We sell bench centrifuges to molecular-biology laboratories and need a fixed-angle rotor with a lid for 1.5 and 2 mL microtubes.
Users spin samples many times a day, some of them infectious, and change rotors themselves.

1. Volume is 1,000 a year. This is a premium product: safety and long life come before price, but price still counts.
2. It takes 24 tubes, each 10.8 mm across under a 13 mm rim and about 38 to 39 mm long below it. A full, closed tube weighs up to 3.4 g. The lid must close over capped tubes.
3. The machine runs at up to 20,000 rpm. Every tube's tip must see the same field, at least 35,000 × g.
4. At full speed and load, the material's yield strength must be at least twice the highest stress.
5. The motor shaft ends in a cone, 20 mm across at its wide end, 16° included and 18.5 mm long. An M8 stud stands 10.5 mm above it. Users have a 5 mm hexagon key and tighten to 5 N m at most.
6. The rotor must come off the cone without a puller, and leave no loose parts to drop.
7. The space is 210 mm across, from 5 mm below the cone's wide end to 75 mm above it. Mass with lid is 1.8 kg at most.
8. A gloved hand opens and closes the lid without tools, in at most five turns and with at most 2 N m, while the rotor stays on the shaft.
9. A leaking tube must not wet the chamber, whether the rotor is running or standing.
10. The machine reads a DIN 69873 data carrier, 10 × 4.5 mm, facing down, 17 mm from the axis and level with the cone's wide end.
11. Rotors are precooled to −20 °C and closed with lids at 25 °C. They are washed in neutral detergent, wiped with 70% ethanol and autoclaved open at 121 °C.
12. Any lid must run on any rotor without being balanced as a pair.

---

**1. What 20,000 rpm asks for**

The speed is 2,094 rad/s. A field of 35,000 × g then needs the tube tips at a radius of at least 78 mm. A 3.4 g tube, with its whole mass taken at 86.4 mm, pulls 0.0034 × 2,094² × 0.0864 = 1.29 kN. The metal also loads itself: a free aluminium ring at 91 mm radius carries 2,810 × 191² = 102 MPa of hoop stress. Radius is therefore dear, and I take only what the tubes need.

**2. One ring of bores at 45°**

Two rings, one inside the other, would give two different fields, which the brief rules out. In one ring, the angle decides the size.

- At 30° to the rotor's axis and the same tip radius, the mouths move out by 7.9 mm. Rim and lid grow by about 16 mm in diameter, and the bores reach 6 mm deeper.
- At 60°, the mouths move in to a radius of 53.5 mm. Their pitch falls to 14 mm, which leaves 1 mm between 13 mm tube rims.
- At 45°, the mouths lie at 59.5 mm, 15.5 mm apart, with 2.5 mm between rims. The tips lie at 86.4 mm, which gives 38,600 × g.

Each bore is 11.05 mm across, or 11.02 mm once anodised, and 38 mm deep to a round bottom. The tube stands on its tip. A round bottom leaves no drill point to start a crack.

**3. A body that follows its bores**

The band with the mouths is square to the bores, so the drill does not start on a slant. The skirt runs parallel to them and leaves 1.9 mm of metal along their outer flanks. Behind the bottoms there are 3 mm. The underside is hollow to save mass, and a 9.5 mm web with 8 mm fillets ties the skirt to the hub.

The body is aluminium 7075-T6. It weighs about 1.15 kg; the same shape in titanium would weigh about 1.8 kg and take the closed rotor past 2 kg, over the limit.

**4. Holding a cone that sticks**

With dry friction of about 0.2, a cone of 8° half angle stays wedged, because tan 8° is only 0.14. The nut must therefore push the rotor off as well as hold it on.

The nut is trapped between a steel seat and the foot of a hollow post, and the key reaches it through the lid's screw and the post. The stud enters 7.5 mm. The nut's countersink takes 0.5 mm and the stud's chamfer 0.75 mm, which leaves 6.25 mm, or five turns. The flange meets the post's foot after four, so one full turn is left to jack with.

At 5 N m the clamp is about 5,000 / 1.62 = 3.1 kN, where 1.62 mm covers lead and friction. If cone friction reaches 0.3, release takes about 1.1 kN. The hub cover's 3.5 mm lip carries this at 1,100 / (π × 20 × 3.5) = 5 MPa of shear.

The stainless seat keeps the turning nut off the aluminium. It is a slip fit, so it does not load the hub at rest.

**5. A lid with its own screw**

One bolt for rotor and lid would free the rotor whenever a user opens the lid. A thread round the rim would turn both seals with the lid. So a knob turns in the lid's centre and drives an M10 screw into the post, while the lid stands still. It lets go after four turns, or 6 mm.

The screw is bored through, because a solid one would close the way to the rotor nut. The lid would then have to come off before the rotor, and after a leak that frees infectious droplets outside the safety cabinet. The bore opens into the hub, which the O-ring at the collar shuts off from the tubes. At 6.2 mm it passes a 5 mm hexagon key, 5.8 mm across its corners, and leaves a wall of 0.9 mm, or 20 mm², at the 8 mm thread relief. With 2 N m on the knob the screw pulls with at most 2,000 / 0.76 = 2.6 kN, where 0.76 mm covers lead and thread friction. That is 130 MPa in the wall and about 400 MPa of bending in the 3 mm head, against a yield of about 1,000 MPa.

PTFE washers lie on both sides of the lid's web. Below them a self-locking spiral ring lifts the lid as the knob unscrews. The lid's edge lands on the rim, and the last of the torque bows its middle by an estimated 0.1 mm. That spring keeps the screw tight in the cold.

**6. Keeping a leak inside**

At speed, a leaking tube first fills the bottom of its own bore, the outermost point of the chamber. Two O-rings close that chamber, one at the rim and one at the hub collar. They squeeze radially by about 18%, so their squeeze does not depend on how hard the knob is turned. At standstill, liquid running down the rim meets a gutter that holds about 2.7 mL, more than one tube.

**7. A warm lid in a cold rotor**

A plug centres the lid in the 49 mm collar with 0.08 mm of play on the diameter. A difference of 45 K takes 0.05 mm of it, so the lid still enters. The plug's 3 mm nose enters the collar 10 mm before the lid is shut; the screw reaches the post at 7.75 mm.

**8. The data carrier's missing weight**

The carrier and its pocket leave that side 0.34 g light. An empty pocket opposite, 1.5 mm deep, removes the same.

**Making, at 1,000 a year**

- Rotor body: turned from billet on both sides, recesses roughed on the mill, bores cut on five axes in one clamping, hard anodised. This volume does not repay forging dies, and wrought stock has no casting pores.
- Lid, 7075-T6: underside recessed on the mill; pilot, stop face, seal grooves and bearing turned in one chucking, so they share an axis.
- Knob and hub cover, 6061-T6: turned from bar, milled or drilled, anodised.
- Post and rotor nut, stainless 303, which cuts freely: turned and tapped; the nut's socket is broached.
- Nut seat and lid screw, 17-4PH: turned and drilled from bar bought already aged, to a yield of 1,000 MPa.
- Bought: data carrier, two PTFE washers, spiral ring, and EPDM O-rings 133 × 2 and 45 × 2. A T-handled 5 mm hexagon key is packed with each rotor.

**Assembly**

1. Pot the carrier in the anodised body.
2. Drop in the nut seat and the nut.
3. Press the post into the hub cover from below. Screw the cover down with 15 N m and low-strength threadlocker. Check that the nut turns and lifts.
4. Press the lid screw into the knob. Pass the knob through a washer and the lid, then add the second washer and the spiral ring.
5. Fit and grease the O-rings.
6. Balance rotor and lid separately, then spin them closed and fully loaded.

**Check against the brief**

1. Volume: the processes suit it. Long life: not shown; it hangs on the fatigue runs under 4 and the seals under 11. Price: not costed, which has to be done before release. A ball mill cuts the round bottoms of the 24 bores. A form drill would make each bore in one pass and is the first saving to pursue.
2. Tubes: 24 places, met. A tube shorter than 38 mm hangs on its rim. Cap and hinge clearance is to be tested with each make.
3. Field: met, 38,600 × g at every tip.
4. Strength: to be tested by overspeed and fatigue runs. Estimates of the highest stress in the aluminium run from 105 to 160 MPa, against a yield of about 430 MPa. The steel lid screw comes to about 400 MPa, against 1,000 MPa.
5. Shaft and key: met in size; the clamp is to be tested. Missed for a rotor that is fitted cold and then warms, since it works loose. Warming by 45 K opens its hub by 20 × 45 × 23.5 × 10⁻⁶ = 0.02 mm, while the nut wedges the cones by only about 0.003 mm; speed opens it further. The nut needs a spring that follows the hub down; its force and travel have still to be worked out.
6. Removal: the nut stays in the rotor, met. The jacking force is to be tested, since cone friction varies. The lid can stay shut while the key turns the nut, so after a leak the rotor goes closed to a safety cabinet. The nut lies 30 mm below the knob's top, too deep for the short arm of an L-shaped key, so a T-handled one comes with the rotor.
7. Space: met, 182 mm across, from 1 mm below the cone's wide end to 67 mm above. Mass: met, about 1.5 kg.
8. Lid: four turns, met. The rotor stays on the shaft, because its own nut is not touched, met. Torque is estimated at 1.5 N m to close and 1.15 N m to open, to be tested. Knowing that it is tight: missed. No click tells the user, and a loose lid can leak or fly off at speed. The knob needs a ratchet that clicks at the closing torque, turns the screw without slipping when it opens, and leaves the key's way free. Its teeth and spring have to be worked out; its setting, under 2 N m but above the drag of cold, dry seals, is to be tested. While it is unscrewed, only the lid screw's press fit draws the seals out; this also needs a test.
9. Leaks: to be tested, running and standing.
10. Data carrier: met in position, with its face 0.1 mm inside the boss; reading is to be tested.
11. Cold closing: met at nominal sizes, but only 0.03 mm of play is left for tolerances. Those of collar and plug, anodising included, have still to be set within it, then tested at their limits. Cleaning: the materials suit it, but the seals' life in the autoclave is to be tested, and bleach or alkali attacks the anodising.
12. Any lid on any rotor: to be tested. Each is balanced to G2.5 alone, but the pilot's play lets a 275 g lid sit 0.04 mm off centre. That is 11 g mm, as much as a 0.15 g error in one tube, and about six times what G2.5 allows the closed rotor. It comes from the play that lets a warm lid enter a cold rotor, and it stays open: the buyer has yet to say what imbalance the drive bears. If that is less, the lid needs a centring that takes up the play, such as a sprung taper. Balancing in pairs would not lessen it, since a lid has the same play on its own rotor. The test is whether the machine runs smoothly with the lid fully off centre.

**Not yet fit for release**

The model that follows still lacks the ratchet under 8. This holds up its release, because the ratchet protects the user. The clamp under 5 and the imbalance under 12 hold it up too.

design.py (build123d, millimetres) builds the pieces and their assembly, and ends with product, the parts list, where each made piece names the folder of its shop programs. Its other words: bodies: what moves as one, the first standing still; joins: how the copies of a body hold; joints: a tree, each at 0 in the pose drawn; after: joints that move first; holds_by: the pair that keeps a setting, or hand, or load; loose: taken away before the rest moves; stops: copies that meet at the end of a range; followers: pushed along until they touch; order: each copy with the way it comes from, and how far; show: about six seconds of the product at work; comes_out: pulls right out; prop: only held or worked on; part_of: the larger machine; yearly: how many are made in a year; spec: the ratings, loads, sizes and flows of such a product; turn: leaves its place by turning.

FILE: design.py
"""Fixed-angle microcentrifuge rotor, 24 x 1.5/2 mL, 20,000 rpm, with a sealed screw lid."""
import math

from build123d import *

# Heights are those of the closed rotor, from the foot of its skirt.

DEBURR, BREAK, ROUND, BLEND, SWEEP = 0.3, 0.5, 1, 2, 4  # edge breaks and fillet radii
COAT = 0.015  # what hard anodising adds to a face
KNURL_FIT, DRILL_POINT = 0.04, math.tan(math.radians(20))  # interference of the two knurled seats; slope of a 140 degree drill

# Tube bores: rotor holes for the standard 1.5 and 2 mL tube, 10.8 under a rim of 13
PLACES, FIRST_PLACE, BORE_ANGLE = 24, 6.5, 45
BORE_D, MOUTH_D, MOUTH_R, MOUTH_Z = 11.05, 11.6, 59.5, 33  # a full 11 is left once the bores are anodised
BORE_DEPTH = 32.5  # at full diameter; the round bottom goes on to 38, so that a tube stands on its tip with its rim just off the band

# Rotor body
SKIRT_R, SKIRT_Z, FOOT_CHAMFER = 91, 12, 6
RIM_R, RIM_BORE_R, RIM_Z, RIM_LAND_R, RIM_CHAMFER = 73, 70, 47, 71.5, 2.5
LEDGE_Z, GUTTER_R, GUTTER_W = 38, 67.5, 4
BOWL_R, FLOOR_Z, COLLAR_R, COLLAR_BORE_R, COLLAR_Z = 54.5, 23.5, 27, 24.5, 47
FOOT_R, CEILING_Z, WEB_FILLET, BOSS_R, BOSS_Z = 77, 14, 8, 24, 1
CONE_D, CONE_ANGLE, CONE_LENGTH = 20, 16, 19.5  # the cone of the centrifuge's shaft
THREAD_D, THREAD_PITCH, THREAD_CHAMFER = 48, 1.5, 1  # M48 x 1.5 for the hub cover, below the collar's plain bore
RELIEF_D, RELIEF_W = 48.4, 3
LEAD_IN_R, LEAD_IN_Z = 0.6, 1.6  # 20 degrees, where a seal enters
TAG_D, TAG_T, TAG_R, POCKET_D, POCKET_DEPTH = 10, 4.5, 17, 10.1, 4.6  # DIN 69873 data carrier, by which the centrifuge caps the speed
BALANCE_DEPTH = 1.5  # an empty pocket opposite makes up for the carrier's lighter weight

# Hub: the post stands fast in the hub cover; the rotor nut turns inside it, by a key through the post
COVER_Z, PIN_D, PIN_R, FIRST_PIN = 36.5, 2.5, 20, -6
COVER_T, PIN_HOLES, PIN_DEPTH = 8, 3, 3  # for a pin spanner
POST_D, POST_Z, POST_PLAY, POST_MOUTH_D = 14, 53, 0.1, 11.5
POST_FOOT_D, POST_FOOT_T, POST_BORE_D, POST_BORE_Z = 20, 3, 11, 45
NUT_THREAD, NUT_PITCH, NUT_TURNS, JACK_TURNS = 8, 1.25, 4, 1  # M8; a full turn still grips the stud when the flange meets the post's foot
NUT_D, NUT_H, NUT_TAPPED, NUT_CORE_D, NUT_CORE_DEPTH, FLANGE_D, FLANGE_T = 10.8, 16, 9.5, 6.8, 11.5, 19, 2.5
KEY_AF, KEY_PILOT_D, KEY_MOUTH_D = 5.05, 5.2, 6.2  # for a 5 mm hexagon key, ISO 2936
SEAT_D, SEAT_PLAY, SEAT_T, STUD_HOLE_D = 22, 0.1, 2, 9  # a slip fit, which leaves the hub free of stress at rest

# End of the centrifuge's motor shaft: its cone stops short of the nut seat, and its M8 stud enters the nut
CONE_GAP, STUD_DEPTH, STUD_CHAMFER = 1, 7.5, 0.75
CONE_FIT = 0.003  # on the diameter: how far the tightened nut wedges the cones

# Lid: its edge lands on the rim, and the knob bows its middle by 0.1, a spring that keeps the screw tight in the cold
LID_R, BEAD_Z, BEAD_R, BEAD_FOOT_R = 75.5, 57.5, 73.5, 70.5
TOP_Z, DISH_R, DISH_FLOOR_R, DISH_Z = 56, 50, 41, 51
NECK_R, NECK_Z, NECK_FILLET = 23, 56.5, 4.5
LID_T, SPIGOT_BORE_R, SPIGOT_Z, SEAL_GAP = 2.5, 66.8, 41.5, 0.15  # the spigot clears the tubes' hinges
PLUG_Z, PLUG_NOSE, PLUG_BORE_R, WEB_T = 37, 3, 19.5, 3  # the plug's nose finds the collar before the screw meets the post
PILOT_PLAY = 0.08  # on the diameter, once both are anodised: the plug centres the lid, and a lid at 25 C still enters a collar at -20 C
CORD, GROOVE_W, GLAND, SEAL_Z = 2, 2.7, 1.65, 44  # O-rings squeezed by 18%, with a film of silicone grease
GROOVE_EDGE, GROOVE_ROOT = 0.2, 0.3  # radii to ISO 3601-2
OUTER_SEAL_D, INNER_SEAL_D = 133, 45  # free bores; stretched by 2.8 and 1.6% onto their grooves' floors

# Knob, lid screw and what keeps them in the lid
KNOB_R, KNOB_H, KNOB_CHAMFER, KNOB_HOLE_D = 27, 11, 1.5, 17
RECESS_R, RECESS_DEPTH = 23.5, 8.5
HEAD_SUNK, SCREW_BORE_D, SCREW_MOUTH_D = 2.5, 6.2, 8  # the screw's black head lies below the recess; the 5 mm key passes through it to the rotor nut
FLUTES, FLUTE_R, FLUTE_ROOT_R, FIRST_FLUTE = 8, 22, 24.5, 1
SCREW_D, SCREW_PITCH, LID_TURNS = 10, 1.5, 4  # M10, greased, into the mouth of the post
SCREW_Z, HEAD_Z, SCREW_RELIEF_D, SCREW_RELIEF_W = 45.25, 54, 8, 2.5  # the relief lets the post's thread run past the screw's
BEARING_D, SHANK_PLAY, SHANK_BORE_D, SHANK_Z, END_PLAY = 25, 0.08, 15, 49.5, 0.2  # both faces hard anodised and greased
WASHER_BORE_D, WASHER_D, WASHER_T = 25.2, 35, 0.5
CLIP_D, CLIP_T, CLIP_GROOVE_D, CLIP_GROOVE_W = 28.3, 1.15, 23.9, 1.3  # a spiral ring in a DIN 471 groove lifts the lid off; its tab and slot keep it shut at speed

LEAN, LEAN_TOWARD, LEAN_OUT = 17, 205, 140

SLOPE = math.tan(math.radians(BORE_ANGLE))
BAND_R, BAND_Z = MOUTH_R + (LEDGE_Z - MOUTH_Z) / SLOPE, MOUTH_Z - (MOUTH_R - BOWL_R) * SLOPE  # the band is square to the bores
WAIST_Z, CEILING_R = SKIRT_Z + (SKIRT_R - RIM_R) / SLOPE, FOOT_R - CEILING_Z * SLOPE  # the skirt is parallel to them
CONE_TOP_R, SEAT_Z = CONE_D / 2 - CONE_LENGTH * math.tan(math.radians(CONE_ANGLE / 2)), BOSS_Z + CONE_LENGTH
SHOULDER_Z, FLANGE_Z = COVER_Z - COVER_T, SEAT_Z + SEAT_T
FLANGE_TOP, NUT_TOP = FLANGE_Z + FLANGE_T, FLANGE_Z + NUT_H
STUD_Z, STUD_TOP = SEAT_Z - CONE_GAP, FLANGE_Z + STUD_DEPTH
POST_FOOT_Z = FLANGE_TOP + NUT_TURNS * NUT_PITCH
POST_FOOT_TOP = POST_FOOT_Z + POST_FOOT_T
SPIGOT_R, PLUG_R, PILOT_R = RIM_BORE_R - SEAL_GAP, COLLAR_BORE_R - SEAL_GAP, COLLAR_BORE_R - PILOT_PLAY / 2 - 2 * COAT
WEB_Z, SHANK_R, KNOB_Z = NECK_Z - WEB_T, (BEARING_D - SHANK_PLAY) / 2 - 2 * COAT, NECK_Z + WASHER_T
KNOB_TOP, RECESS_Z = KNOB_Z + KNOB_H, KNOB_Z + KNOB_H - RECESS_DEPTH
HEAD_TOP = RECESS_Z - HEAD_SUNK
GUTTER_IN_R, GUTTER_OUT_R = GUTTER_R - GUTTER_W / 2, GUTTER_R + GUTTER_W / 2
CLIP_Z, LID_TRAVEL = WEB_Z - END_PLAY - WASHER_T - CLIP_T, LID_TURNS * SCREW_PITCH
MOUTHS = [Rot(Z=FIRST_PLACE + k * 360 / PLACES) * Pos(MOUTH_R, 0, MOUTH_Z) * Rot(Y=-BORE_ANGLE) for k in range(PLACES)]
POCKETS = [(TAG_R, POCKET_DEPTH), (-TAG_R, BALANCE_DEPTH)]


def half_section(corners):
    """A face to revolve, from corners (r, z) or (r, z, fillet radius)."""
    with BuildSketch(Plane.XZ) as section:
        Polygon(*[corner[:2] for corner in corners], align=None)
        for r, z, radius in [corner for corner in corners if len(corner) == 3]:
            fillet(section.vertices().sort_by_distance((r, z))[0], radius)
    return section.sketch


def groove(mouth_r, root_r, z, width):
    return half_section([(mouth_r, z), (root_r, z), (root_r, z + width), (mouth_r, z + width)])


def seal_groove(upper_r, root_r, lower_r):
    top, bottom = SEAL_Z + GROOVE_W / 2, SEAL_Z - GROOVE_W / 2
    return [(upper_r, top, GROOVE_EDGE), (root_r, top, GROOVE_ROOT), (root_r, bottom, GROOVE_ROOT), (lower_r, bottom, GROOVE_EDGE)]


def chamfered(r, z0, z1, size):
    return [(r - size, z0), (r, z0 + size), (r, z1 - size), (r - size, z1)]


BODY_CONE = [(CONE_TOP_R, SEAT_Z, BREAK), (CONE_D / 2, BOSS_Z, ROUND)]
BODY_BOSS = [(BOSS_R, BOSS_Z, ROUND), (BOSS_R, CEILING_Z, WEB_FILLET)]
BODY_HOLLOW = [(CEILING_R, CEILING_Z, WEB_FILLET), (FOOT_R, 0, ROUND)]
BODY_FOOT = [(SKIRT_R - FOOT_CHAMFER, 0, BLEND), (SKIRT_R, FOOT_CHAMFER, BLEND)]
BODY_SKIRT = [(SKIRT_R, SKIRT_Z), (RIM_R, WAIST_Z, SWEEP), (RIM_R, RIM_Z - RIM_CHAMFER, ROUND), (RIM_LAND_R, RIM_Z)]
BODY_BOWL = [(RIM_BORE_R + LEAD_IN_R, RIM_Z), (RIM_BORE_R, RIM_Z - LEAD_IN_Z, BLEND), (RIM_BORE_R, LEDGE_Z + ROUND, ROUND),
             (GUTTER_OUT_R, LEDGE_Z), (BAND_R, LEDGE_Z), (BOWL_R, BAND_Z, ROUND), (BOWL_R, FLOOR_Z, BLEND)]
BODY_COLLAR = [(COLLAR_R, FLOOR_Z, BLEND), (COLLAR_R, COLLAR_Z, BREAK)]
BODY_COLLAR_BORE = [(COLLAR_BORE_R + LEAD_IN_R, COLLAR_Z), (COLLAR_BORE_R, COLLAR_Z - LEAD_IN_Z, BLEND), (COLLAR_BORE_R, COVER_Z + BREAK)]
BODY_THREAD = [(THREAD_D / 2, COVER_Z), (THREAD_D / 2, SHOULDER_Z)]
BODY_SEAT = [(SEAT_D / 2, SHOULDER_Z, BREAK), (SEAT_D / 2, SEAT_Z, ROUND)]
BODY = BODY_CONE + BODY_BOSS + BODY_HOLLOW + BODY_FOOT + BODY_SKIRT + BODY_BOWL + BODY_COLLAR + BODY_COLLAR_BORE + BODY_THREAD + BODY_SEAT
RELIEF = (THREAD_D / 2, RELIEF_D / 2, SHOULDER_Z, RELIEF_W)
GUTTER_CHAMFER = [(GUTTER_IN_R - DEBURR, LEDGE_Z), (GUTTER_IN_R + ROUND, LEDGE_Z - DEBURR - ROUND), (GUTTER_IN_R + ROUND, LEDGE_Z)]


def make_rotor_body():
    r, lead = BORE_D / 2, (MOUTH_D - BORE_D) / 2
    with BuildPart() as bore:  # about its mouth, with a lead-in and a round bottom
        revolve(half_section([(0, BREAK), (MOUTH_D / 2 + BREAK, BREAK), (r, -lead), (r, -BORE_DEPTH), (0, -BORE_DEPTH)]), Axis.Z)
        with Locations((0, 0, -BORE_DEPTH)):
            Sphere(r)
    with BuildPart() as body:
        revolve(half_section(BODY), Axis.Z)
        revolve(groove(*RELIEF), Axis.Z, mode=Mode.SUBTRACT)
        with Locations((0, 0, LEDGE_Z)):
            Torus(GUTTER_R, GUTTER_W / 2, mode=Mode.SUBTRACT)  # the gutter catches a leak that runs down the rim at standstill
        revolve(half_section(GUTTER_CHAMFER), Axis.Z, mode=Mode.SUBTRACT)
        with Locations(*MOUTHS):
            add(bore.part, mode=Mode.SUBTRACT)
        for x, depth in POCKETS:
            with Locations((x, 0, BOSS_Z)):
                Hole(POCKET_D / 2, depth)
    return body.part


def make_transponder():
    with BuildPart() as tag:
        Cylinder(TAG_D / 2, TAG_T, align=(Align.CENTER, Align.CENTER, Align.MAX))
    return tag.part


SHAFT_R, STUD_R = (CONE_D + CONE_FIT) / 2, NUT_THREAD / 2
SHAFT_CONE = [(SHAFT_R, 0), (SHAFT_R, BOSS_Z), (SHAFT_R - (STUD_Z - BOSS_Z) * math.tan(math.radians(CONE_ANGLE / 2)), STUD_Z, BREAK)]
SHAFT_STUD = [(STUD_R, STUD_Z), (STUD_R, STUD_TOP - STUD_CHAMFER), (STUD_R - STUD_CHAMFER, STUD_TOP)]


def make_motor_shaft():
    with BuildPart() as shaft:  # only its end, down to the foot of the skirt
        revolve(half_section([(0, 0), *SHAFT_CONE, *SHAFT_STUD, (0, STUD_TOP)]), Axis.Z)
    return shaft.part


SEAT_R = (SEAT_D - SEAT_PLAY) / 2
SEAT_OUTSIDE = [(SEAT_R - ROUND, SEAT_Z), (SEAT_R, SEAT_Z + ROUND), (SEAT_R, FLANGE_Z)]


def make_nut_seat():
    with BuildPart() as seat:
        revolve(half_section([(STUD_HOLE_D / 2, SEAT_Z), *SEAT_OUTSIDE, (STUD_HOLE_D / 2, FLANGE_Z)]), Axis.Z)
    return seat.part


NUT_OUTSIDE = [(NUT_D / 2, NUT_TOP, BREAK), (NUT_D / 2, FLANGE_TOP, BREAK), (FLANGE_D / 2, FLANGE_TOP, BREAK), (FLANGE_D / 2, FLANGE_Z, BREAK)]
NUT_CORE = [(NUT_CORE_D / 2, FLANGE_Z), (NUT_CORE_D / 2, FLANGE_Z + NUT_CORE_DEPTH), (0, FLANGE_Z + NUT_CORE_DEPTH + DRILL_POINT * NUT_CORE_D / 2)]


def make_rotor_nut():
    with BuildPart() as nut:
        revolve(half_section([(0, NUT_TOP), *NUT_OUTSIDE, *NUT_CORE]), Axis.Z)
        with Locations(Plane.XY.offset(FLANGE_Z).reverse()):
            CounterSinkHole(NUT_THREAD / 2, STUD_HOLE_D / 2, NUT_TAPPED, 90)
        with Locations((0, 0, NUT_TOP)):
            CounterSinkHole(KEY_PILOT_D / 2, KEY_MOUTH_D / 2, counter_sink_angle=90)
        with BuildSketch(Plane.XY.offset(NUT_TOP)):
            RegularPolygon(KEY_AF / 2, 6, major_radius=False)
        extrude(amount=NUT_CORE_DEPTH - NUT_H, mode=Mode.SUBTRACT)
    return nut.part


POST_FOOT = chamfered((POST_FOOT_D + KNURL_FIT) / 2, POST_FOOT_Z, POST_FOOT_TOP, BREAK)  # straight-knurled
POST_OUTSIDE = [*POST_FOOT, (POST_D / 2, POST_FOOT_TOP, BREAK), (POST_D / 2, POST_Z, BREAK)]
POST_BORE = [(0, POST_BORE_Z + DRILL_POINT * POST_BORE_D / 2), (POST_BORE_D / 2, POST_BORE_Z), (POST_BORE_D / 2, POST_FOOT_Z + BREAK),
             (POST_BORE_D / 2 + BREAK, POST_FOOT_Z)]


def make_post():
    with BuildPart() as post:
        revolve(half_section([*POST_OUTSIDE, (0, POST_Z), *POST_BORE]), Axis.Z)
        with Locations((0, 0, POST_Z)):
            CounterSinkHole(SCREW_D / 2, POST_MOUTH_D / 2, counter_sink_angle=90)
    return post.part


POST_HOLE_R = (POST_D + POST_PLAY) / 2
COVER_OUTSIDE = chamfered(THREAD_D / 2, SHOULDER_Z, COVER_Z, THREAD_CHAMFER)
COVER_INSIDE = [(POST_FOOT_D / 2, SHOULDER_Z, BREAK), (POST_FOOT_D / 2, POST_FOOT_TOP), (POST_HOLE_R, POST_FOOT_TOP, BREAK), (POST_HOLE_R, COVER_Z, BREAK)]


def make_hub_cover():
    with BuildPart() as cover:
        revolve(half_section(COVER_OUTSIDE + COVER_INSIDE[::-1]), Axis.Z)
        with Locations((0, 0, COVER_Z)), PolarLocations(PIN_R, PIN_HOLES, FIRST_PIN):
            Hole(PIN_D / 2, PIN_DEPTH)
    return cover.part


LID_NECK = [(NECK_R, NECK_Z), (NECK_R, DISH_Z, NECK_FILLET)]
LID_DISH = [(DISH_FLOOR_R, DISH_Z, SWEEP), (DISH_R, TOP_Z, BLEND), (BEAD_FOOT_R, TOP_Z, BLEND), (BEAD_R, BEAD_Z, ROUND)]
LID_EDGE = [(LID_R, BEAD_Z, ROUND), (LID_R, RIM_Z, BREAK), (SPIGOT_R, RIM_Z)]
OUTER_GROOVE = seal_groove(SPIGOT_R, RIM_BORE_R - GLAND, SPIGOT_R)
LID_SPIGOT = [(SPIGOT_R, SPIGOT_Z, BREAK), (SPIGOT_BORE_R, SPIGOT_Z, BREAK), (SPIGOT_BORE_R, TOP_Z - LID_T, BLEND)]
LID_UNDERSIDE = [(DISH_R, TOP_Z - LID_T, SWEEP), (DISH_FLOOR_R, DISH_Z - LID_T, SWEEP), (PLUG_R, DISH_Z - LID_T, ROUND)]
INNER_GROOVE = seal_groove(PLUG_R, COLLAR_BORE_R - GLAND, PILOT_R)
LID_PILOT = [(PILOT_R, PLUG_Z + PLUG_NOSE, ROUND), (PILOT_R - PLUG_NOSE, PLUG_Z)]
LID_HUB = [(PLUG_BORE_R, PLUG_Z, BREAK), (PLUG_BORE_R, WEB_Z, ROUND), (BEARING_D / 2, WEB_Z, BREAK), (BEARING_D / 2, NECK_Z, BREAK)]
LID = LID_NECK + LID_DISH + LID_EDGE + OUTER_GROOVE + LID_SPIGOT + LID_UNDERSIDE + INNER_GROOVE + LID_PILOT + LID_HUB


def make_lid():
    with BuildPart() as lid:
        revolve(half_section(LID), Axis.Z)
    return lid.part


KNOB_SHANK = [(SHANK_R, SHANK_Z, BREAK), (SHANK_R, KNOB_Z), (KNOB_R, KNOB_Z, ROUND)]
KNOB_HEAD = [(KNOB_R, KNOB_TOP - KNOB_CHAMFER), (KNOB_R - KNOB_CHAMFER, KNOB_TOP)]
KNOB_RECESS = [(RECESS_R, KNOB_TOP, BREAK), (RECESS_R, RECESS_Z, BLEND), (KNOB_HOLE_D / 2, RECESS_Z, BREAK)]
KNOB_BORE = [(KNOB_HOLE_D / 2, HEAD_Z), (SHANK_BORE_D / 2, HEAD_Z), (SHANK_BORE_D / 2, SHANK_Z + ROUND), (SHANK_BORE_D / 2 + ROUND, SHANK_Z)]
CLIP_GROOVE = (SHANK_R, CLIP_GROOVE_D / 2, CLIP_Z, CLIP_GROOVE_W)


def make_knob():
    with BuildPart() as knob:
        revolve(half_section(KNOB_SHANK + KNOB_HEAD + KNOB_RECESS + KNOB_BORE), Axis.Z)
        revolve(groove(*CLIP_GROOVE), Axis.Z, mode=Mode.SUBTRACT)
        with BuildSketch(Plane.XY.offset(KNOB_Z)), PolarLocations(FLUTE_ROOT_R + FLUTE_R, FLUTES, FIRST_FLUTE):
            Circle(FLUTE_R)
        extrude(amount=KNOB_H, mode=Mode.SUBTRACT)
    return knob.part


SCREW_SHANK = [(SCREW_D / 2 - THREAD_CHAMFER, SCREW_Z), (SCREW_D / 2, SCREW_Z + THREAD_CHAMFER), (SCREW_D / 2, HEAD_Z)]
SCREW_RELIEF = (SCREW_D / 2, SCREW_RELIEF_D / 2, HEAD_Z - SCREW_RELIEF_W, SCREW_RELIEF_W)
SCREW_HEAD = chamfered((KNOB_HOLE_D + KNURL_FIT) / 2, HEAD_Z, HEAD_TOP, BREAK / 2)  # straight-knurled; it pulls on the knob's shoulder


def make_lid_screw():
    with BuildPart() as screw:
        revolve(half_section([(0, SCREW_Z), *SCREW_SHANK, *SCREW_HEAD, (0, HEAD_TOP)]), Axis.Z)
        revolve(groove(*SCREW_RELIEF), Axis.Z, mode=Mode.SUBTRACT)
        with Locations((0, 0, HEAD_TOP)):
            CounterSinkHole(SCREW_BORE_D / 2, SCREW_MOUTH_D / 2, counter_sink_angle=90)
    return screw.part


def flat_ring(bore, outside, thickness):
    with BuildPart() as ring:
        with BuildSketch():
            Circle(outside / 2)
            Circle(bore / 2, mode=Mode.SUBTRACT)
        extrude(amount=thickness)
    return ring.part


def make_slip_washer():
    return flat_ring(WASHER_BORE_D, WASHER_D, WASHER_T)


def make_circlip():
    return flat_ring(CLIP_GROOVE_D, CLIP_D, CLIP_T)


def make_o_ring(seal_face_r):
    with BuildPart() as ring:  # stretched onto its groove's floor
        Torus(seal_face_r - GLAND + CORD / 2, CORD / 2)
    return ring.part


lean = math.radians(LEAN)
LEAN_Z = (SPIGOT_R - BREAK) * math.sin(lean) + BREAK * (1 - math.cos(lean))
LEANING = Rot(Z=LEAN_TOWARD) * Pos(LEAN_OUT, 0, LEAN_Z) * Rot(Y=LEAN) * Pos(Z=-SPIGOT_Z)

if __name__ == "__main__":
    washer = make_slip_washer()
    assembly = Compound(children=[
        Location() * make_rotor_body(),  # Rotor body-1
        Pos(TAG_R, 0, BOSS_Z + POCKET_DEPTH) * make_transponder(),  # Transponder-1
        Location() * make_nut_seat(),  # Nut seat-1
        Location() * make_rotor_nut(),  # Rotor nut-1
        Location() * make_post(),  # Post-1
        Location() * make_hub_cover(),  # Hub cover-1
        Location() * make_motor_shaft(),  # Motor shaft-1
        LEANING * make_lid(),  # Lid-1
        LEANING * make_knob(),  # Knob-1
        LEANING * make_lid_screw(),  # Lid screw-1
        LEANING * Pos(Z=NECK_Z) * washer,  # Slip washer-1
        LEANING * Pos(Z=CLIP_Z + CLIP_T) * washer,  # Slip washer-2
        LEANING * Pos(Z=CLIP_Z) * make_circlip(),  # Circlip-1
        LEANING * Pos(Z=SEAL_Z) * make_o_ring(RIM_BORE_R),  # Outer seal-1
        LEANING * Pos(Z=SEAL_Z) * make_o_ring(COLLAR_BORE_R),  # Inner seal-1
    ])


def on_lid(r, z):
    return (LEANING * Pos(r, 0, z)).position


def thread(male, d, pitch, z0, z1):
    return [{"male": male, "d": d, "pitch": pitch, "from": [0, 0, z0], "to": [0, 0, z1]}]


UP, LID_UP, ACROSS, LIFT = [0, 0, 1], Plane(LEANING).z_dir, Plane(LEANING).y_dir, 30
PIVOT = (on_lid(0, 0) + ACROSS.cross(on_lid(0, 0)) / math.tan(lean / 2)) / 2
NUT_OPEN, KNOB_SHUT, SCREW_THREAD_TOP = 360 * NUT_TURNS, -360 * LID_TURNS, HEAD_Z - SCREW_RELIEF_W
NUT_OFF, JACK_LIFT = NUT_OPEN + 360 * JACK_TURNS, JACK_TURNS * NUT_PITCH
BLACK, BRIGHT = "black hard anodised", "stainless steel"

# What the hand takes hold of, and what resists it; weights in N, of the lid and of the open rotor
LID_N, ROTOR_N, ON_KNOB = 2.7, 11.4, on_lid(FLUTE_ROOT_R, KNOB_Z + KNOB_H / 2)
BY_KEY = {"grip": "Rotor nut-1", "at": [KEY_AF / 2, 0, NUT_TOP - 2], "hold": "Rotor body-1"}
ON_STUD, ON_CONE, ON_FLANGE = ["Rotor nut-1", "Motor shaft-1"], ["Rotor body-1", "Motor shaft-1"], ["Post-1", "Rotor nut-1"]
BY_NUT = {"joint": "nut", **BY_KEY, "by": [["Rotor nut-1", "Nut seat-1"], ON_STUD], "source": "usual for such rotors, 3 to 5 N m"}
BY_TUBE = {"mate": "tube 1.5", "hold": "Rotor body-1", "by": ["weight", "sliding in the bore"], "source": "worked"}
BY_LID = {"joint": "lid.slide", "grip": "Knob-1", "at": ON_KNOB, "by": ["weight"], "source": "worked"}
BY_KNOB = {"joint": "knob", "grip": "Knob-1", "at": ON_KNOB, "hold": "Rotor body-1", "source": "worked",
           "by": [["Lid screw-1", "Post-1"], ["Outer seal-1", "Rotor body-1"], ["Inner seal-1", "Rotor body-1"], ["Knob-1", "Slip washer-1"],
                  "grease", "back pressure of the air that is shut in"]}

product = {
    "name": "24-place 1.5/2 mL microcentrifuge rotor with lid",
    "yearly": 1000,
    "part_of": "bench centrifuge",
    "pieces": {
        "Rotor body": {"folder": "rotor_body", "material": "aluminium 7075-T6", "finish": BLACK,
                       "threads": thread(False, THREAD_D, THREAD_PITCH, COVER_Z, SHOULDER_Z + RELIEF_W)},
        "Transponder": {"bought": "RFID data carrier DIN 69873 10 x 4.5, passive, for 130 C", "material": "PPS-GF40", "finish": "black plastic", "grams": 0.7},
        "Nut seat": {"folder": "nut_seat", "material": "stainless steel 17-4PH", "finish": BRIGHT},
        "Rotor nut": {"folder": "rotor_nut", "material": "stainless steel 303", "finish": BRIGHT},
        "Post": {"folder": "post", "material": "stainless steel 303", "finish": BRIGHT, "threads": thread(False, SCREW_D, SCREW_PITCH, POST_Z, POST_BORE_Z)},
        "Hub cover": {"folder": "hub_cover", "material": "aluminium 6061-T6", "finish": BLACK, "threads": thread(True, THREAD_D, THREAD_PITCH, SHOULDER_Z, COVER_Z)},
        "Lid": {"folder": "lid", "material": "aluminium 7075-T6", "finish": BLACK},
        "Knob": {"folder": "knob", "material": "aluminium 6061-T6", "finish": BLACK},
        "Lid screw": {"folder": "lid_screw", "material": "stainless steel 17-4PH", "finish": "blackened steel",
                      "threads": thread(True, SCREW_D, SCREW_PITCH, SCREW_Z, SCREW_THREAD_TOP)},
        "Slip washer": {"bought": f"PTFE washer {WASHER_BORE_D} x {WASHER_D} x {WASHER_T}", "material": "PTFE", "finish": "white plastic", "grams": 0.5},
        "Circlip": {"bought": "self-locking spiral circlip (tab and slot), two turns, balanced, for shaft 25, groove 23.9 x 1.3", "material": "stainless spring steel 301", "finish": BRIGHT, "grams": 1.6},
        "Outer seal": {"bought": f"ORING {OUTER_SEAL_D}x{CORD}", "material": "rubber EPDM", "finish": "black rubber"},
        "Inner seal": {"bought": f"ORING {INNER_SEAL_D}x{CORD}", "material": "rubber EPDM", "finish": "black rubber"},
        "Motor shaft": {"prop": True, "material": "stainless steel 420", "finish": BRIGHT, "threads": thread(True, NUT_THREAD, NUT_PITCH, SEAT_Z, STUD_TOP)},
    },
    "bodies": {"shaft": ["Motor shaft-1"], "rotor": ["Rotor body-1", "Transponder-1", "Nut seat-1", "Hub cover-1", "Post-1"], "nut": ["Rotor nut-1"],
               "lid": ["Lid-1", "Slip washer-1", "Outer seal-1", "Inner seal-1"], "knob": ["Knob-1", "Lid screw-1", "Slip washer-2", "Circlip-1"]},
    "joins": [["Post-1", "Hub cover-1", "press"], ["Lid screw-1", "Knob-1", "press"], ["Circlip-1", "Knob-1", "snap"],
              ["Transponder-1", "Rotor body-1", "glue"],  # potted in epoxy for 150 C
              ["Hub cover-1", "Rotor body-1", "glue"]],  # screwed home with 15 N m on low-strength threadlocker; the pin spanner undoes it cold
    "joints": [
        # The nut runs up the stud until its flange meets the post's foot; its last turn jacks the rotor off the cone
        {"name": "nut", "type": "screw", "on": "shaft", "moves": "nut", "at": [0, 0, FLANGE_Z], "axis": UP, "pitch": NUT_PITCH, "range": [0, NUT_OFF], "comes_out": True},
        {"name": "rotor", "type": "slide", "on": "shaft", "moves": "rotor", "at": [0, 0, BOSS_Z], "axis": UP, "range": [0, LIFT],
         "after": {"nut": NUT_OFF}, "comes_out": True, "holds_by": ON_CONE},
        {"name": "lid", "type": "turn-slide", "on": "rotor", "moves": "lid", "at": PIVOT, "axis": UP, "about": -ACROSS,
         "range": {"slide": [0, LIFT], "turn": [0, LEAN]}, "after": {"lid.slide": LIFT, "lid.turn": LEAN}, "loose": True},
        # The knob turns freely in the lid; on the rotor its thread drives the last LID_TRAVEL of lid.slide and holds the lid shut
        {"name": "knob", "type": "hinge", "on": "lid", "moves": "knob", "at": on_lid(0, NECK_Z), "axis": LID_UP, "after": {"lid.turn": LEAN}},
    ],
    "followers": [{"joint": "rotor", "between": ON_FLANGE, "toward": -1}],
    "stops": [{"joint": "nut", "at": 0, "between": ["Rotor nut-1", "Nut seat-1"]}, {"joint": "rotor", "at": 0, "between": ON_CONE},
              {"joint": "lid.slide", "at": 0, "between": ["Lid-1", "Rotor body-1"]}],
    "spec": {
        "mates": [["Rotor body-1", "tube 1.5 hole"], ["Rotor body-1", "tube 2 hole"], ["Rotor nut-1", "M8"]],
        "loads": [{"joint": "nut", "newton_metres": 5}, {"joint": "knob", "newton_metres": 3}],
        "wetted": ["Rotor body-1", "Lid-1", "Outer seal-1", "Inner seal-1"],  # only if a tube leaks
        "meets": ["water", "ethanol", "autoclave"],  # it is autoclaved with the lid off
        "range_c": [-20, 121], "rpm": 20000, "rcf": 38600, "grams": 1500,
        "acts": [  # the knob's thread, not the hand, pushes the seals home and draws them out
            {"act": "rotor fix", **BY_NUT, "from": NUT_OFF, "to": 0, "curve": [[NUT_OFF, 20], [30, 40], [0, 4000]]},
            {"act": "tube into hole", **BY_TUBE, "curve": [[0, -0.02], [37.5, -0.02], [38, 1]]},
            {"act": "lower the lid", **BY_LID, "from": LIFT, "to": LID_TRAVEL, "curve": [[LIFT, -LID_N], [LID_TRAVEL, -LID_N]]},
            {"act": "rotor lid", **BY_KNOB, "from": 0, "to": KNOB_SHUT,
             "curve": [[0, 20], [-800, 30], [-1050, 550], [-1150, 450], [-1420, 600], [KNOB_SHUT, 1500]]},
            {"act": "undo the rotor lid", **BY_KNOB, "from": KNOB_SHUT, "to": 0,
             "curve": [[KNOB_SHUT, 1150], [-1420, 100], [-1100, 300], [-800, 30], [0, 20]]},
            {"act": "lift the lid", **BY_LID, "from": LID_TRAVEL, "to": LIFT, "curve": [[LID_TRAVEL, LID_N], [LIFT, LID_N]]},
            {"act": "tube from hole", **BY_TUBE, "curve": [[0, 0.03], [38, 0.03]]},
            {"act": "undo the rotor nut", **BY_NUT, "from": 0, "to": NUT_OPEN, "curve": [[0, 3200], [30, 40], [NUT_OPEN, 20]]},
            {"act": "jack the rotor off its cone", "joint": "nut", **BY_KEY, "by": [ON_CONE, ON_FLANGE, ON_STUD], "from": NUT_OPEN, "to": NUT_OFF,
             "curve": [[NUT_OPEN, 20], [NUT_OPEN + 10, 800], [NUT_OPEN + 20, 40], [NUT_OFF, 30]], "source": "worked"},
            {"act": "lift", "joint": "rotor", "grip": "Rotor body-1", "at": [RIM_R, 0, LEDGE_Z], "hold": "Motor shaft-1", "by": ["weight"],
             "from": JACK_LIFT, "to": LIFT, "curve": [[JACK_LIFT, ROTOR_N], [LIFT, ROTOR_N]], "source": "worked"},
        ]},
    "order": [
        {"put": ["Rotor body-1"]},
        {"put": ["Transponder-1"], "from": [0, 0, -1], "travel": 15},
        {"put": ["Nut seat-1"], "from": UP, "travel": 30},
        {"put": ["Rotor nut-1"], "from": UP, "travel": 30},
        {"group": "cover", "steps": [{"put": ["Hub cover-1"]}, {"put": ["Post-1"], "from": [0, 0, -1], "travel": 30}]},
        {"put": ["@cover"], "from": UP, "travel": 30},  # it is screwed down its thread
        {"put": ["Motor shaft-1"], "from": [0, 0, -1], "travel": 35},  # the user sets the rotor on it and runs the nut down
        {"group": "knob", "steps": [{"put": ["Knob-1"]}, {"put": ["Lid screw-1"], "from": LID_UP, "travel": 30}]},
        {"group": "lid", "steps": [
            {"put": ["Lid-1"]},
            {"put": ["Slip washer-1"], "from": LID_UP, "travel": 15},
            {"put": ["@knob"], "from": LID_UP, "travel": 25},
            {"put": ["Slip washer-2"], "from": -LID_UP, "travel": 25},
            {"put": ["Circlip-1"], "from": -LID_UP, "travel": 25},
            {"put": ["Outer seal-1", "Inner seal-1"], "from": -LID_UP, "travel": 15}]},
        {"put": ["@lid"], "from": UP, "travel": 60},
    ],
    "show": [{"move": {"lid.slide": LIFT, "nut": NUT_OFF}, "seconds": 0.8}, {"move": {"lid.turn": LEAN, "nut": 0}, "seconds": 1.2},
             {"move": {"lid.slide": LID_TRAVEL}, "seconds": 0.6}, {"move": {"lid.slide": 0, "knob": KNOB_SHUT}, "seconds": 1.8}],
}
